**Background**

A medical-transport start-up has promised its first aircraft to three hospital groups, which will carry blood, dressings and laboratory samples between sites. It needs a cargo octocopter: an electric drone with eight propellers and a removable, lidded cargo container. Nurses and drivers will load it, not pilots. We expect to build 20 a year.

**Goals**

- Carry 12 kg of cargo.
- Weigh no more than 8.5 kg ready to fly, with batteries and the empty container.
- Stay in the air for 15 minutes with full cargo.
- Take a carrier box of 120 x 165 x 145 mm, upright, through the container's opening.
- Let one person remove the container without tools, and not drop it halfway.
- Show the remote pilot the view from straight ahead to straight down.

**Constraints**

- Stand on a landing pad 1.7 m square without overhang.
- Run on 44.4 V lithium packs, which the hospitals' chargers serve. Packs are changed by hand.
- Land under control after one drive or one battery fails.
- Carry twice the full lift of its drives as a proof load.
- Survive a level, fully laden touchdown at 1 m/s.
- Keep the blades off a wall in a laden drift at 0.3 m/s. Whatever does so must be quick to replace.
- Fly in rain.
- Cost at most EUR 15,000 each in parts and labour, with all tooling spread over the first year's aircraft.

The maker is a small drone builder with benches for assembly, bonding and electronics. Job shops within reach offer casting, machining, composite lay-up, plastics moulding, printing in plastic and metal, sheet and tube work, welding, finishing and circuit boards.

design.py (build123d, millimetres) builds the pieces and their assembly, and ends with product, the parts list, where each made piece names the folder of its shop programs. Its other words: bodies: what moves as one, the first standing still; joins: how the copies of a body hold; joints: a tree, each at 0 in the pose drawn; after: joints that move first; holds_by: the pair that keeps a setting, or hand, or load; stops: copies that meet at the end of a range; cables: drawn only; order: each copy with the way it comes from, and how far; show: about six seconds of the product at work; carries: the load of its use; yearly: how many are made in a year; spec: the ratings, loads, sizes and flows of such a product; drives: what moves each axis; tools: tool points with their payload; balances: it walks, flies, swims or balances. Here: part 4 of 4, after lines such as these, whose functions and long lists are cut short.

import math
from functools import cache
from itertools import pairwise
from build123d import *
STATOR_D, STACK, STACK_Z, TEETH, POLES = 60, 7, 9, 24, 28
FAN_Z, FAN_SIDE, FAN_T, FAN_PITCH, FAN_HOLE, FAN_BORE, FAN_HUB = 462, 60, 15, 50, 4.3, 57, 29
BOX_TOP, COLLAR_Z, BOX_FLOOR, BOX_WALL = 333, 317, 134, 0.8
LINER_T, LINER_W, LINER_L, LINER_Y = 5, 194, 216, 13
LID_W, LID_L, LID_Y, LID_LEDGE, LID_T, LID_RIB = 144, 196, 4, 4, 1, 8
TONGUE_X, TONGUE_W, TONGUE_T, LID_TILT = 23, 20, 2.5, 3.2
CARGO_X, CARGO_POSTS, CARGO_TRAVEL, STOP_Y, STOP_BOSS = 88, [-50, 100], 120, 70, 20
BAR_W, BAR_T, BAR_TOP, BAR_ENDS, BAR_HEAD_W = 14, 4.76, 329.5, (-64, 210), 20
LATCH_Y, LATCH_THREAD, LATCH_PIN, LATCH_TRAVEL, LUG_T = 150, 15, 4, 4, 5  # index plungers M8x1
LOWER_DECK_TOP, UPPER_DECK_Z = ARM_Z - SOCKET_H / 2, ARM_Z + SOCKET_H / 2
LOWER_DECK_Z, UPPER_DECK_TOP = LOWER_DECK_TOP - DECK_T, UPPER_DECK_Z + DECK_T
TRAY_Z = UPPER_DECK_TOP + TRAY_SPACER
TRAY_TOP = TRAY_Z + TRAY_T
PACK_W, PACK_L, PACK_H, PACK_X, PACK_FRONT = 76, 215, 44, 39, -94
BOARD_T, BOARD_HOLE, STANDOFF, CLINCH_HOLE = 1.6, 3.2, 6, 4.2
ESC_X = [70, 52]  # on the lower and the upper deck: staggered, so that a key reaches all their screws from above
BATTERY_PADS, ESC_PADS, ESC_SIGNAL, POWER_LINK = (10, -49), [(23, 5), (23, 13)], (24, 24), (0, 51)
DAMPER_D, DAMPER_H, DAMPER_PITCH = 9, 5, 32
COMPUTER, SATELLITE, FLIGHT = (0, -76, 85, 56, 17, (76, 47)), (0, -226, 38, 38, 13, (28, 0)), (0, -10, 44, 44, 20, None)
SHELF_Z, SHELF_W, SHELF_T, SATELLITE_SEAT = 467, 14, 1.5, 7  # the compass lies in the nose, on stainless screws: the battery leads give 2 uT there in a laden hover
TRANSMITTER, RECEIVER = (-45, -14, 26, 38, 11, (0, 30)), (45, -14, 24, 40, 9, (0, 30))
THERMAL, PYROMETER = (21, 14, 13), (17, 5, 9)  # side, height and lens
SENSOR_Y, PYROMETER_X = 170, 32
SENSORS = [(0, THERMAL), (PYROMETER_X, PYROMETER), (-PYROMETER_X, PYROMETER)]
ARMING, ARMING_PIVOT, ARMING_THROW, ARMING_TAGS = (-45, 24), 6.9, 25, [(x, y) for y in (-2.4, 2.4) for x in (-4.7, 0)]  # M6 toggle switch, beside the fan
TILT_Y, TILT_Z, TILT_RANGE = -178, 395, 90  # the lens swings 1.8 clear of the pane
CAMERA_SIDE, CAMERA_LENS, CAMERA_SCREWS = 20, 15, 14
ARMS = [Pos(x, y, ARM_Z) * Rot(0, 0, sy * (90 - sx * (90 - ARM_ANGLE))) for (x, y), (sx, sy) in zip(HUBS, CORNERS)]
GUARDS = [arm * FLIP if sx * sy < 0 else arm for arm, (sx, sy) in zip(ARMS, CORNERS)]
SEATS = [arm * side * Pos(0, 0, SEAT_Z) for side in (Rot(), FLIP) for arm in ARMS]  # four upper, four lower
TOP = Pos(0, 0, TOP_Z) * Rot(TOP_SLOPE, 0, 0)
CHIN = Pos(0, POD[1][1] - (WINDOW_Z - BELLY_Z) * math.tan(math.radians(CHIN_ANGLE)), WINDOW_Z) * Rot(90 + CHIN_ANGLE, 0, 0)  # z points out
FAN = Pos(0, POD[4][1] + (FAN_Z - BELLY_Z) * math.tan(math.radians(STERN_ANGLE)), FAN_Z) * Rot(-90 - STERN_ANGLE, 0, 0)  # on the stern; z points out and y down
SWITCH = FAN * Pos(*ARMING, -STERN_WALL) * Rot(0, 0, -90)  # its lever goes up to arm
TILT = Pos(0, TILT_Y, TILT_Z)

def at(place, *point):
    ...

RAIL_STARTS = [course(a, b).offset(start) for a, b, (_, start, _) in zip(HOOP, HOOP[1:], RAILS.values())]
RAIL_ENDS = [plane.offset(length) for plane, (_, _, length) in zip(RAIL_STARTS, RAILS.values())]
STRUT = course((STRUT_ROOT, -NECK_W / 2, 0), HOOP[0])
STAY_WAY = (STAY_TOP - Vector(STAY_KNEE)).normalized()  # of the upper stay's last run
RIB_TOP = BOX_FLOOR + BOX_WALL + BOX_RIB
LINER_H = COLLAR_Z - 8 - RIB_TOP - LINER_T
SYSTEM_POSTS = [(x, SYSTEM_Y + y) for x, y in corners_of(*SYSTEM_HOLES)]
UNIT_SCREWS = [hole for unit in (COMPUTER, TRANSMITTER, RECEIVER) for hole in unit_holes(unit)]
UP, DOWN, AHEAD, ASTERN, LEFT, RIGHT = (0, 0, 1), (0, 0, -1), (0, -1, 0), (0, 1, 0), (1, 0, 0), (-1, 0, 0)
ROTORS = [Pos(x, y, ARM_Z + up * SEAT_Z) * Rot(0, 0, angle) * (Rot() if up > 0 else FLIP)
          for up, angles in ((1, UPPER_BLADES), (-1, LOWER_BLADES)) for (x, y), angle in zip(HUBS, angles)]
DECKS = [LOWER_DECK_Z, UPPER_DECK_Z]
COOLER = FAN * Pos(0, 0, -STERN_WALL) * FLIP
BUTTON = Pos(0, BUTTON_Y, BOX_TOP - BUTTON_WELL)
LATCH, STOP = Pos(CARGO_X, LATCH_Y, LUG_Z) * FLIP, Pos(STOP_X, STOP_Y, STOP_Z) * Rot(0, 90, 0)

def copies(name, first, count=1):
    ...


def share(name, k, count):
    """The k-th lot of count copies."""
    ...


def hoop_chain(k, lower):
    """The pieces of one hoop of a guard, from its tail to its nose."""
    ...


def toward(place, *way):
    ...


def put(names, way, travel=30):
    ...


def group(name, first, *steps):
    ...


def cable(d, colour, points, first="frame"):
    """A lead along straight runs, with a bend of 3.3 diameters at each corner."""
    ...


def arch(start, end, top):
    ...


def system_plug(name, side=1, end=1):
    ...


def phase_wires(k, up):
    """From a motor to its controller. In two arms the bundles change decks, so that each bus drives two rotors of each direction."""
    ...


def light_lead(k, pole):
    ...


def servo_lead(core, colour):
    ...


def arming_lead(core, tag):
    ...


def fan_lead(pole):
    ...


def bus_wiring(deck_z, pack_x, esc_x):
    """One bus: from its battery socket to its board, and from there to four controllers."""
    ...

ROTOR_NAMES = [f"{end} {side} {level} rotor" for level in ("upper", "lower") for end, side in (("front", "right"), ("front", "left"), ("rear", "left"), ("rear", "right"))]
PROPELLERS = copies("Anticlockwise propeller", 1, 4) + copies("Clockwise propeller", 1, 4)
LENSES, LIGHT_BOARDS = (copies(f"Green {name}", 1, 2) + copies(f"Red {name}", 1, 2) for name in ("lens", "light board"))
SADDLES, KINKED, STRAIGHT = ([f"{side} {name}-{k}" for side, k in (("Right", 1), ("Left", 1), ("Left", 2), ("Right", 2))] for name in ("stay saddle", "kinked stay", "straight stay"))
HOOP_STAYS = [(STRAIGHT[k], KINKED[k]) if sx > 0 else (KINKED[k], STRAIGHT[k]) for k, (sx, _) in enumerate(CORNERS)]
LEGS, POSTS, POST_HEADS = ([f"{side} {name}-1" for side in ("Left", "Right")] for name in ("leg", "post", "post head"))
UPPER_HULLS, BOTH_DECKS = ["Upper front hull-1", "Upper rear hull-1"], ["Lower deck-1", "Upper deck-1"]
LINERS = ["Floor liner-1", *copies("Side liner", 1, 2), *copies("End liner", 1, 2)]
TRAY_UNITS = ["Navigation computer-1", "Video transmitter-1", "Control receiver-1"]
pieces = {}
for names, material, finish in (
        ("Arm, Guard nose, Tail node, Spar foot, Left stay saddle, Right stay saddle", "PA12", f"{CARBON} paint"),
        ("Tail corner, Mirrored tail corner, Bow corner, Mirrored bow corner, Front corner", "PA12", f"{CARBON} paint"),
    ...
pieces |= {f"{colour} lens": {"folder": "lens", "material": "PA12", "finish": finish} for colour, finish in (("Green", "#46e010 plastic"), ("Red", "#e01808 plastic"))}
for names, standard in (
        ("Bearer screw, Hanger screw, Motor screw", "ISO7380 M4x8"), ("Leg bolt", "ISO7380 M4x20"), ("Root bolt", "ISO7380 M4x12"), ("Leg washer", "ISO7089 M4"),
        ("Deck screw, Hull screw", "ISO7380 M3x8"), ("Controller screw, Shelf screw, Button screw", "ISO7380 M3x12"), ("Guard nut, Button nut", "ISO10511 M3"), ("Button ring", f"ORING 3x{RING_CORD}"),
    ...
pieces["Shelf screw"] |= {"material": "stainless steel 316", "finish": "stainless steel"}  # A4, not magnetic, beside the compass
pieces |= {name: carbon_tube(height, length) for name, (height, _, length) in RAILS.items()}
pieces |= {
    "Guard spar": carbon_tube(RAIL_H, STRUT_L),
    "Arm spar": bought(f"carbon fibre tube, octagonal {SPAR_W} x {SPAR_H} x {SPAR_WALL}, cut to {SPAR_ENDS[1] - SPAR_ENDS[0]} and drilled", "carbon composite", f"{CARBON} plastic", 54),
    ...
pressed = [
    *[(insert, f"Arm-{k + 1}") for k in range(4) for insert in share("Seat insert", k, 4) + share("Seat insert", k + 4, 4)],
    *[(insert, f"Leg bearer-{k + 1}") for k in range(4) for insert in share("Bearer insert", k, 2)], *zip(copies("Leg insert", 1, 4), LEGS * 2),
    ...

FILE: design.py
# Nylon, carbon and aluminium are bonded with toughened epoxy; feet, dampers, trims and foam stick by adhesive film. Screws have thread locker
bonded = [
    *zip(LENSES, copies("Arm", 1, 4)), *[(f"{name}-{k}", f"Arm spar-{k}") for name in ("Arm", "Root grommet") for k in range(1, 5)],
    *[(sleeve, f"Arm spar-{k + 1}") for k in range(4) for sleeve in share("Root sleeve", k, 2) + share("Guard sleeve", k, 2)],
    *zip(KINKED, SADDLES), *zip(STRAIGHT, SADDLES), *[(stay, f"Guard nose-{k + 1}") for k in range(4) for stay in HOOP_STAYS[k]],
    *[pair for k in range(4) for lower in (0, 1) for pair in pairwise(hoop_chain(k, lower))],
    *[(f"{name}-{k}", f"Guard spar-{k}") for name in ("Tail node", "Spar foot") for k in range(1, 5)],
    *[(nut, f"Spar foot-{k + 1}") for k in range(4) for nut in share("Guard nut", k, 2)], ("Button nut-1", "Cargo collar-1"), *[(head, UPPER_HULLS[0]) for head in POST_HEADS],
    ("Lower front hull-1", "Lower rear hull-1"), UPPER_HULLS, ("Front rim-1", UPPER_HULLS[0]), *[(name, shell) for name in ("Rear rim-1", "Gasket-1") for shell in UPPER_HULLS],
    ("Radome-1", "Top cover-1"), ("Camera window-1", "Lower front hull-1"), *[(post, "Lower front hull-1") for post in POSTS], *zip(copies("Edge trim", 1, 2), BOTH_DECKS),
    *zip(copies("Toe", 1, 2), LEGS), *zip(copies("Heel", 1, 2), LEGS), *zip(copies("Foot", 1, 4), copies("Toe", 1, 2) + copies("Heel", 1, 2)),
    *[(lining, "Battery chamber-1") for lining in copies("Chamber lining", 1, 4)], *[(pad, "Battery hatch-1") for pad in copies("Hatch pad", 1, 2)],
    *[(damper, other) for damper in copies("Damper", 1, 4) for other in ("Avionics tray-1", "Flight controller-1")],
    ("Cradle pin-1", "Camera cradle-1"), ("Cargo collar-1", "Cargo tub-1"), ("Lid liner-1", "Cargo lid-1"), *[(liner, "Cargo tub-1") for liner in LINERS[:3]], *[(liner, LINERS[0]) for liner in LINERS[3:]]]


def motor_group(k):
    below = toward(SEATS[k], *DOWN)
    unit = [f"Motor base-{k + 1}", f"Motor stator-{k + 1}", *share("Motor bearing", k, 2), f"Motor bell-{k + 1}"]
    return group(f"motor {k + 1}", unit, put(f"Motor seat-{k + 1}", below), put(share("Motor screw", k, 4), below))


def spar_group(k):
    return group(f"spar {k + 1}", f"Arm spar-{k + 1}", put(share("Root sleeve", k, 2), toward(GUARDS[k], *ASTERN)), put(f"Root grommet-{k + 1}", toward(ARMS[k], *RIGHT)))


def arm_group(k):
    out, steps = toward(ARMS[k], *LEFT), []
    for j, way in ((k, UP), (k + 4, DOWN)):
        steps += [put(share("Seat insert", j, 4), way), put(f"@motor {j + 1}", way, 40), put(share("Seat screw", j, 4), way, 50)]
    return group(f"arm {k + 1}", f"Arm-{k + 1}", put(f"@spar {k + 1}", toward(ARMS[k], *RIGHT), 270), put(share("Guard sleeve", k, 2), toward(GUARDS[k], *ASTERN), 40),
                 put(LIGHT_BOARDS[k], out, 120), put(share("Light screw", k, 2), out, 120), put(LENSES[k], out, 120), *steps)


def power_steps(k):
    """Controllers and power board of one deck."""
    return [put(share("Standoff", k, 4) + share("Controller nut", k, 8), DOWN), put(f"Edge trim-{k + 1}", ASTERN, 10),
            put(share("Speed controller", k, 4), UP), put(share("Controller screw", k, 8), UP),
            put(f"Power board-{k + 1}", UP), put(share("Board screw", k, 4), UP)]


def guard_groups(k):
    """A guard is bonded in a jig, off the aircraft: its hoops from the tail forward, then its nose and stays."""
    way = lambda along, up=1: toward(GUARDS[k], along.X, along.Y, up * along.Z)
    hoops = [put(name, way(RAIL_STARTS[j // 2].z_dir, up), 20) for lower, up in enumerate((1, -1)) for j, name in enumerate(hoop_chain(k, lower)[1:-1])]
    nuts = [put(nut, way(Vector(side)), 15) for nut, side in zip(share("Guard nut", k, 2), (RIGHT, LEFT))]
    stays = [put(stay, way(-STAY_WAY, up), 20) for stay, up in zip(HOOP_STAYS[k], (1, -1))]
    return [group(f"hoops {k + 1}", f"Tail node-{k + 1}", *hoops, put(f"Guard spar-{k + 1}", way(-STRUT.z_dir), 20), put(f"Spar foot-{k + 1}", way(-STRUT.z_dir), 130), *nuts),
            group(f"guard {k + 1}", f"Guard nose-{k + 1}", *stays, put(SADDLES[k], way(Vector(ASTERN))), put(f"@hoops {k + 1}", way(-RAIL_ENDS[-1].z_dir), 20))]


LEVER_WAY = Vector(toward(SWITCH * Rot(0, -ARMING_THROW / 2, 0), *UP))
order = [
    *[motor_group(k) for k in range(8)], *[spar_group(k) for k in range(4)], *[arm_group(k) for k in range(4)], *[step for k in range(4) for step in guard_groups(k)],
    *[group(f"bearer {k + 1}", f"Leg bearer-{k + 1}", *[put(insert, way) for insert, way in zip(share("Bearer insert", k, 2), (DOWN, UP))]) for k in range(4)],
    group("chamber", "Battery chamber-1", put(copies("Chamber insert", 1, 5), UP), put(copies("Hatch insert", 1, 2), ASTERN), put(copies("Chamber lining", 1, 4), ASTERN, 240),
          *[put([f"Battery socket-{k + 1}", *share("Socket contact", k, 2)], AHEAD, 40) for k in range(2)], put(copies("Socket screw", 1, 4), AHEAD)),
    group("camera mount", "Camera bracket-1", put(copies("Bracket insert", 1, 2), DOWN), put("Camera cradle-1", UP), put(["Servo case-1", "Servo output-1"], LEFT),
          put(copies("Servo screw", 1, 2), LEFT), {"put": ["Horn screw-1"], "path": [[-9, 0, 0], [0, -30, 0]]}, put("Cradle pin-1", RIGHT),
          put("Camera-1", AHEAD), {"put": copies("Camera screw", 1, 2), "path": [[0, 8, 0], [0, 0, 30]]}),
    group("tray", "Avionics tray-1", put(copies("Board spacer", 1, 4) + TRAY_UNITS, UP), put(copies("Unit screw", 1, len(SYSTEM_POSTS + UNIT_SCREWS)), DOWN),
          put("System board-1", UP), put(copies("Board screw", 9, 4), UP), put(copies("Damper", 1, 4), UP), put("Flight controller-1", UP)),
    group("upper deck", "Upper deck-1", *power_steps(1), put(copies("Tray spacer", 1, 4), UP, 40), put(copies("Tray screw", 1, 4), DOWN),
          *[put(f"@bearer {k + 1}", DOWN) for k in range(4)], put(copies("Bearer screw", 1, 4), UP)),
    group("stern", "Upper rear hull-1", put(["Fan frame-1", "Fan rotor-1"], toward(FAN, *DOWN)), put(copies("Fan screw", 1, 4), toward(FAN, *UP)),
          {"put": ["Arming switch-1", "Arming lever-1"], "path": [toward(SWITCH, 0, 0, -9.2), list(-LEVER_WAY * 25)]}, {"put": ["Switch nut-1"], "path": [toward(SWITCH, 0, 0, 8), list(LEVER_WAY * 25)]}),
    group("upper hull", "@stern", put("Upper front hull-1", AHEAD, 40), put(copies("Hull insert", 1, 4), DOWN), put(copies("Cover insert", 1, 8), toward(TOP, *UP)),
          put(copies("Shelf insert", 1, 2), UP, 50), put("Satellite receiver-1", UP, 50), put(copies("Shelf screw", 1, 2), UP, 50), put(POST_HEADS, AHEAD, 100),
          put("Front rim-1", UP, 80), put("Rear rim-1", (0, 0.6, 0.8), 100), put("Gasket-1", toward(TOP, *UP))),
    group("lower hull", "Lower front hull-1", put("Camera window-1", toward(CHIN, *DOWN), 120), put("Lower rear hull-1", ASTERN, 40), put(POSTS, AHEAD, 180)),
    group("cover", "Top cover-1", put("Radome-1", toward(TOP, *UP))),
    group("hatch", "Battery hatch-1", put(copies("Hatch pad", 1, 2), AHEAD), put(copies("Hatch insert", 3, 2), ASTERN), put(copies("Thumb screw", 1, 2), ASTERN)),
    *[group(f"leg {k + 1}", LEGS[k], put(f"Toe-{k + 1}", AHEAD, 40), put(f"Heel-{k + 1}", ASTERN, 200), put([f"Foot-{k + 1}", f"Foot-{k + 3}"], DOWN),
            put(copies("Leg insert", 1, 4)[k::2], UP)) for k in range(2)],
    group("lid", "Cargo lid-1", put("Lid liner-1", DOWN)),
    group("collar", "Cargo collar-1", put("Button nut-1", DOWN), put("Plunger nut-2", UP)),
    group("container", "Cargo tub-1", put(LINERS[0], UP, 200), put(LINERS[1:3], UP, 200), put(LINERS[3:], UP, 200), put("@collar", UP),
          {"put": ["@lid"], "turn": {"at": [0, LID_Y - LID_L / 2, BOX_TOP], "axis": LEFT, "angle": LID_TILT}, "path": [toward(Rot(LID_TILT, 0, 0), 0, LID_LEDGE + 1, 0), [0, 0, 30]]},
          put("Turn button-1", UP), put("Button ring-1", UP), put("Button screw-1", UP)),
    {"put": ["Lower deck-1"]}, *power_steps(0),
    put(["Thermal imager-1", *copies("Pyrometer", 1, 2)], UP), put(copies("Sensor screw", 1, 6), DOWN),
    put("@camera mount", UP), put(copies("Bracket screw", 1, 2), DOWN),
    put(copies("Arm socket", 1, 4) + copies("Deck pillar", 1, 6), UP), put(copies("Deck screw", 1, 16) + copies("Pillar screw", 1, 6), DOWN),
    put("@chamber", DOWN, 60), put(copies("Chamber screw", 1, 5), UP, 60), put(copies("Cargo hanger", 1, 4), DOWN, 70), put(copies("Hanger screw", 1, 4), UP, 60),
    put("@upper deck", UP, 60), put(copies("Deck screw", 17, 16) + copies("Pillar screw", 7, 6), UP, 50), put("@tray", UP), put(copies("Tray screw", 5, 4), UP),
    *[put(f"@arm {k + 1}", toward(ARMS[k], *LEFT), 100) for k in range(4)],
    *[put(share("Root bolt", k, 2), toward(GUARDS[k], *ASTERN), 20) for k in range(4)],
    put("@lower hull", DOWN, 120), *[put(f"@leg {k + 1}", DOWN, 80) for k in range(2)],
    *[put(share(name, k, 4), way, travel) for k, (way, travel) in enumerate(((DOWN, 400), (UP, 80))) for name in ("Leg washer", "Leg bolt")],
    put("@upper hull", UP, 120), put(copies("Hull screw", 1, 4), DOWN, 100), put(copies("Cargo rail", 1, 2), DOWN), put(copies("Rail screw", 1, 4), DOWN),
    *[step for k in range(4) for step in (put(f"@guard {k + 1}", UP, 260), put(share("Guard bolt", k, 2), toward(GUARDS[k], *ASTERN), 50))],
    put(copies("Battery pack", 1, 2), ASTERN, 340), put("@hatch", ASTERN, 120),
    put("@cover", toward(TOP, *UP), 60), put(copies("Cover screw", 1, 8), toward(TOP, *UP), 60),
    *[step for k, way in enumerate((UP, DOWN)) for step in (put(PROPELLERS[4 * k:4 * k + 4], way, 60), put(share("Clamp washer", k, 4), way), put(share("Propeller screw", k, 8), way, 40))],
    put("@container", ASTERN, 420), put("Plunger nut-1", ASTERN, 100), put(["Plunger body-1", "Plunger pin-1"], DOWN, 200),
    put(["Plunger body-2", "Plunger pin-2"], LEFT, 90)]

# Bus A: left pack, 44.4 V, 100 A fuse, 40 A hovering with 12 kg, 92 A for seconds -> XT90 socket -> 10 AWG leads -> lower power board
# -> four 40 A controllers on 14 AWG leads. Bus B: the same from the right pack, on the upper deck.
# Each controller takes 23 A at most and drives one motor by a bundle of three 16 AWG wires. Their bullet connectors under each motor seat,
# and the plugs on the units, are not drawn
# 12 V, 3 A from each power board -> link cable -> system board. Either feed alone carries all of the following, 2.2 A:
# 5 V, 0.8 A from a converter of its own on each feed -> the flight controller's two power inputs, and through it both receivers; the buffer.
# 12 V from both feeds through fuses and diodes, and a fuse for each: four arm lights (0.2 A); video transmitter and camera (0.5 A); fan (0.13 A).
# 5 V, 3 A from a third converter on that rail, a fuse for each: computer, and through it the thermal imager (1.3 A); servo (0.8 A); two pyrometers.
# Throttle: flight controller -> buffer on the system board -> link cables -> power boards -> signal leads. The buffer has two gates, and either stops
# all eight drives: the arming switch, with both poles in parallel; and the radio's motor-cut channel, on a lead of its own from the control receiver.
# Three pulses over 1.75 ms in a row latch the cut, and so does power-on. Lost pulses change nothing; only the arming switch at safe clears the latch.
# Both gates also go to two inputs of the flight controller, in its 22-core lead: either disarms it, and it arms again only on the pilot's order.
# The motors have no brakes and no encoders.
FLIGHT_TOP, UNIT_Z = TRAY_TOP + DAMPER_H + FLIGHT[4], TRAY_TOP + 7
cables = [
    *[phase_wires(k, up) for up in (1, -1) for k in range(4)], *[light_lead(k, pole) for k in range(4) for pole in (1, -1)],
    *bus_wiring(LOWER_DECK_Z, PACK_X, ESC_X[0]), *bus_wiring(UPPER_DECK_Z, -PACK_X, ESC_X[1]),
    *[cable(4.5, "grey", [(*POWER_LINK, z + STANDOFF + BOARD_T), (*POWER_LINK, z + 23), (side * 75, 98, z + 23), (side * 75, 98, system_plug("bus")[0][2]), *system_plug("bus", side)])
      for z, side in zip(DECKS, (-1, 1))],
    cable(3, "grey", arch(system_plug("flight")[1], (0, FLIGHT[1] + 12, FLIGHT_TOP), FLIGHT_TOP + 10.5)),
    cable(2, "grey", [(10, FLIGHT[1] - FLIGHT[3] / 2, UNIT_Z + 3), (10, COMPUTER[1] + COMPUTER[3] / 2, UNIT_Z + 3)]),
    cable(2, "grey", [(FLIGHT[2] / 2, FLIGHT[1], UNIT_Z), (RECEIVER[0] - RECEIVER[2] / 2, FLIGHT[1], UNIT_Z)]),
    *[cable(d, colour, [(x, FLIGHT[1] - FLIGHT[3] / 2, FLIGHT_TOP - 4), (x, -115, FLIGHT_TOP - 4), (x, -190, SHELF_Z + 6), (x, SATELLITE[1] + SATELLITE[3] / 2, SHELF_Z + 6)])
      for x, d, colour in ((-12, 1.2, "red"), (-10.5, 1.2, "black"), (-8.5, 2, "grey"))],
    cable(2, "orange", [(*RECEIVER[:2], TRAY_TOP + RECEIVER[4]), (*RECEIVER[:2], system_plug("cut")[0][2]), *system_plug("cut")]),
    cable(2.4, "red", [(-27, COMPUTER[1] + COMPUTER[3] / 2, UNIT_Z), (-27, -20, UNIT_Z), (-27, 10, system_plug("computer")[0][2]), *system_plug("computer")]),
    cable(2, "red", [(*TRANSMITTER[:2], TRAY_TOP + TRANSMITTER[4]), (*TRANSMITTER[:2], system_plug("video")[0][2]), *system_plug("video")]),
    *[servo_lead(core, colour) for core, colour in ((-1, "black"), (0, "red"), (1, "orange"))],
    cable(2, "black", [at(TILT, 0, CAMERA_SIDE / 2, 0), (0, -146, TILT_Z + 4), (0, -150, 436), (-74, -140, 460), (-74, -110, UNIT_Z), (-74, TRANSMITTER[1], UNIT_Z),
                       (TRANSMITTER[0] - TRANSMITTER[2] / 2, TRANSMITTER[1], UNIT_Z)], "camera"),
    cable(2, "black", [(0, SENSOR_Y, LOWER_DECK_TOP + THERMAL[1]), (0, SENSOR_Y, TRAY_Z - 4), (-67, 136, TRAY_Z - 4), (-67, -50, TRAY_Z - 4), (-67, COMPUTER[1], UNIT_Z), (-COMPUTER[2] / 2, COMPUTER[1], UNIT_Z)]),
    *[cable(2, "grey", [(x, SENSOR_Y, LOWER_DECK_TOP + PYROMETER[1]), (x, SENSOR_Y, system_plug("sensor")[0][2]), *system_plug("sensor", x / PYROMETER_X)]) for x, _ in SENSORS[1:]],
    *[arming_lead(core, tag) for core, tag in enumerate(ARMING_TAGS)], *[fan_lead(pole) for pole in (1, -1)]]

product = {
    "name": "Cargo octocopter",
    "yearly": 20,
    "pieces": pieces,
    "bodies": {
        "frame": ["Lower deck-1"],
        **{name: [f"Motor bell-{k + 1}", PROPELLERS[k], f"Clamp washer-{k + 1}", *share("Propeller screw", k, 2)] for k, name in enumerate(ROTOR_NAMES)},
        "camera": ["Servo output-1", "Horn screw-1", "Camera cradle-1", "Cradle pin-1", "Camera-1", *copies("Camera screw", 1, 2)],
        "container": ["Cargo tub-1", "Cargo collar-1", "Cargo lid-1", "Lid liner-1", *LINERS, *copies("Plunger body", 1, 2), *copies("Plunger nut", 1, 2), "Button screw-1", "Button ring-1", "Button nut-1"],
        "turn button": ["Turn button-1"],
        "fan": ["Fan rotor-1"],
        "latch": ["Plunger pin-1"],
        "stop": ["Plunger pin-2"],
        "arming lever": ["Arming lever-1"]},
    "joins": [*[[a, b, "press"] for a, b in pressed], *[[a, b, "glue"] for a, b in bonded], ["Cargo lid-1", "Cargo collar-1", "rests"]],
    "joints": [
        *[{"name": name, "type": "hinge", "on": "frame", "moves": name, "at": at(place, 0, 0, STACK_Z), "axis": toward(place, *UP)} for name, place in zip(ROTOR_NAMES, ROTORS)],
        {"name": "camera tilt", "type": "hinge", "on": "frame", "moves": "camera", "at": at(TILT, 0, 0, 0), "axis": LEFT, "range": [0, TILT_RANGE]},
        {"name": "container", "type": "slide", "on": "frame", "moves": "container", "at": [0, 0, BAR_TOP], "axis": ASTERN, "range": [0, CARGO_TRAVEL],
         "after": {"latch": LATCH_TRAVEL}, "holds_by": ["Plunger pin-1", "Cargo rail-1"]},
        {"name": "latch", "type": "slide", "on": "container", "moves": "latch", "at": at(LATCH, 0, 0, 0), "axis": DOWN, "range": [0, LATCH_TRAVEL], "holds_by": ["Plunger pin-1", "Plunger body-1"]},
        {"name": "stop", "type": "slide", "on": "container", "moves": "stop", "at": at(STOP, 0, 0, 0), "axis": LEFT, "range": [0, LATCH_TRAVEL],
         "after": {"latch": LATCH_TRAVEL, "container": CARGO_TRAVEL}, "holds_by": ["Plunger pin-2", "Plunger body-2"]},
        {"name": "turn button", "type": "hinge", "on": "container", "moves": "turn button", "at": at(BUTTON, 0, 0, 0), "axis": UP,
         "after": {"latch": LATCH_TRAVEL, "container": CARGO_TRAVEL}, "holds_by": ["Button ring-1", "Turn button-1"]},
        {"name": "fan", "type": "hinge", "on": "frame", "moves": "fan", "at": at(COOLER, 0, 0, FAN_T / 2), "axis": toward(COOLER, *UP)},
        {"name": "arming", "type": "hinge", "on": "frame", "moves": "arming lever", "at": at(SWITCH, 0, 0, ARMING_PIVOT), "axis": toward(SWITCH, *ASTERN), "range": [0, ARMING_THROW],
         "holds_by": ["Arming lever-1", "Arming switch-1"]}],
    "stops": [{"joint": "container", "at": 0, "between": ["Cargo collar-1", "Cargo hanger-3"]},
              {"joint": "container", "at": CARGO_TRAVEL, "between": ["Plunger pin-2", "Cargo rail-1"]}],
    "drives": [
        *[{"joint": name, "by": [f"Motor stator-{k + 1}", f"Motor bell-{k + 1}"], "rated": 1.0, "peak": 1.5, "speed": 5800 * 6} for k, name in enumerate(ROTOR_NAMES)],
        {"joint": "camera tilt", "by": ["Servo case-1", "Servo output-1"], "rated": 0.06, "peak": 0.18, "speed": 600},
        {"joint": "fan", "by": ["Fan frame-1", "Fan rotor-1"], "rated": 0.001, "peak": 0.002, "speed": 4000 * 6}],
    "tools": [{"on": "Cargo tub-1", "at": [0, LINER_Y, RIB_TOP + LINER_H / 2], "payload_kg": 12}],
    "balances": True,
    "carries": [{"on": ["Cargo tub-1"], "newtons": 118}],
    "cables": cables,
    "order": order,
    "show": [
        {"move": {"arming": ARMING_THROW}, "seconds": 0.3}, {"light": True, "seconds": 0.3},
        {"move": {**dict.fromkeys(ROTOR_NAMES, 1080), "fan": 1080, "camera tilt": TILT_RANGE}, "seconds": 2, "steady": True},
        {"move": {**dict.fromkeys(ROTOR_NAMES, 2160), "fan": 2160, "camera tilt": 0}, "seconds": 2, "steady": True},
        {"move": {"latch": LATCH_TRAVEL}, "seconds": 0.3}, {"move": {"container": CARGO_TRAVEL}, "seconds": 1.3}, {"move": {"turn button": 180, "stop": LATCH_TRAVEL}, "seconds": 0.3}],
    "spec": {"grams": 8500, "volts": 44.4,
             "loads": [{"on": f"Motor seat-{k + 1}", "newtons": 200, "way": UP} for k in (1, 2)]},  # proof load, about twice a pair's full thrust
}
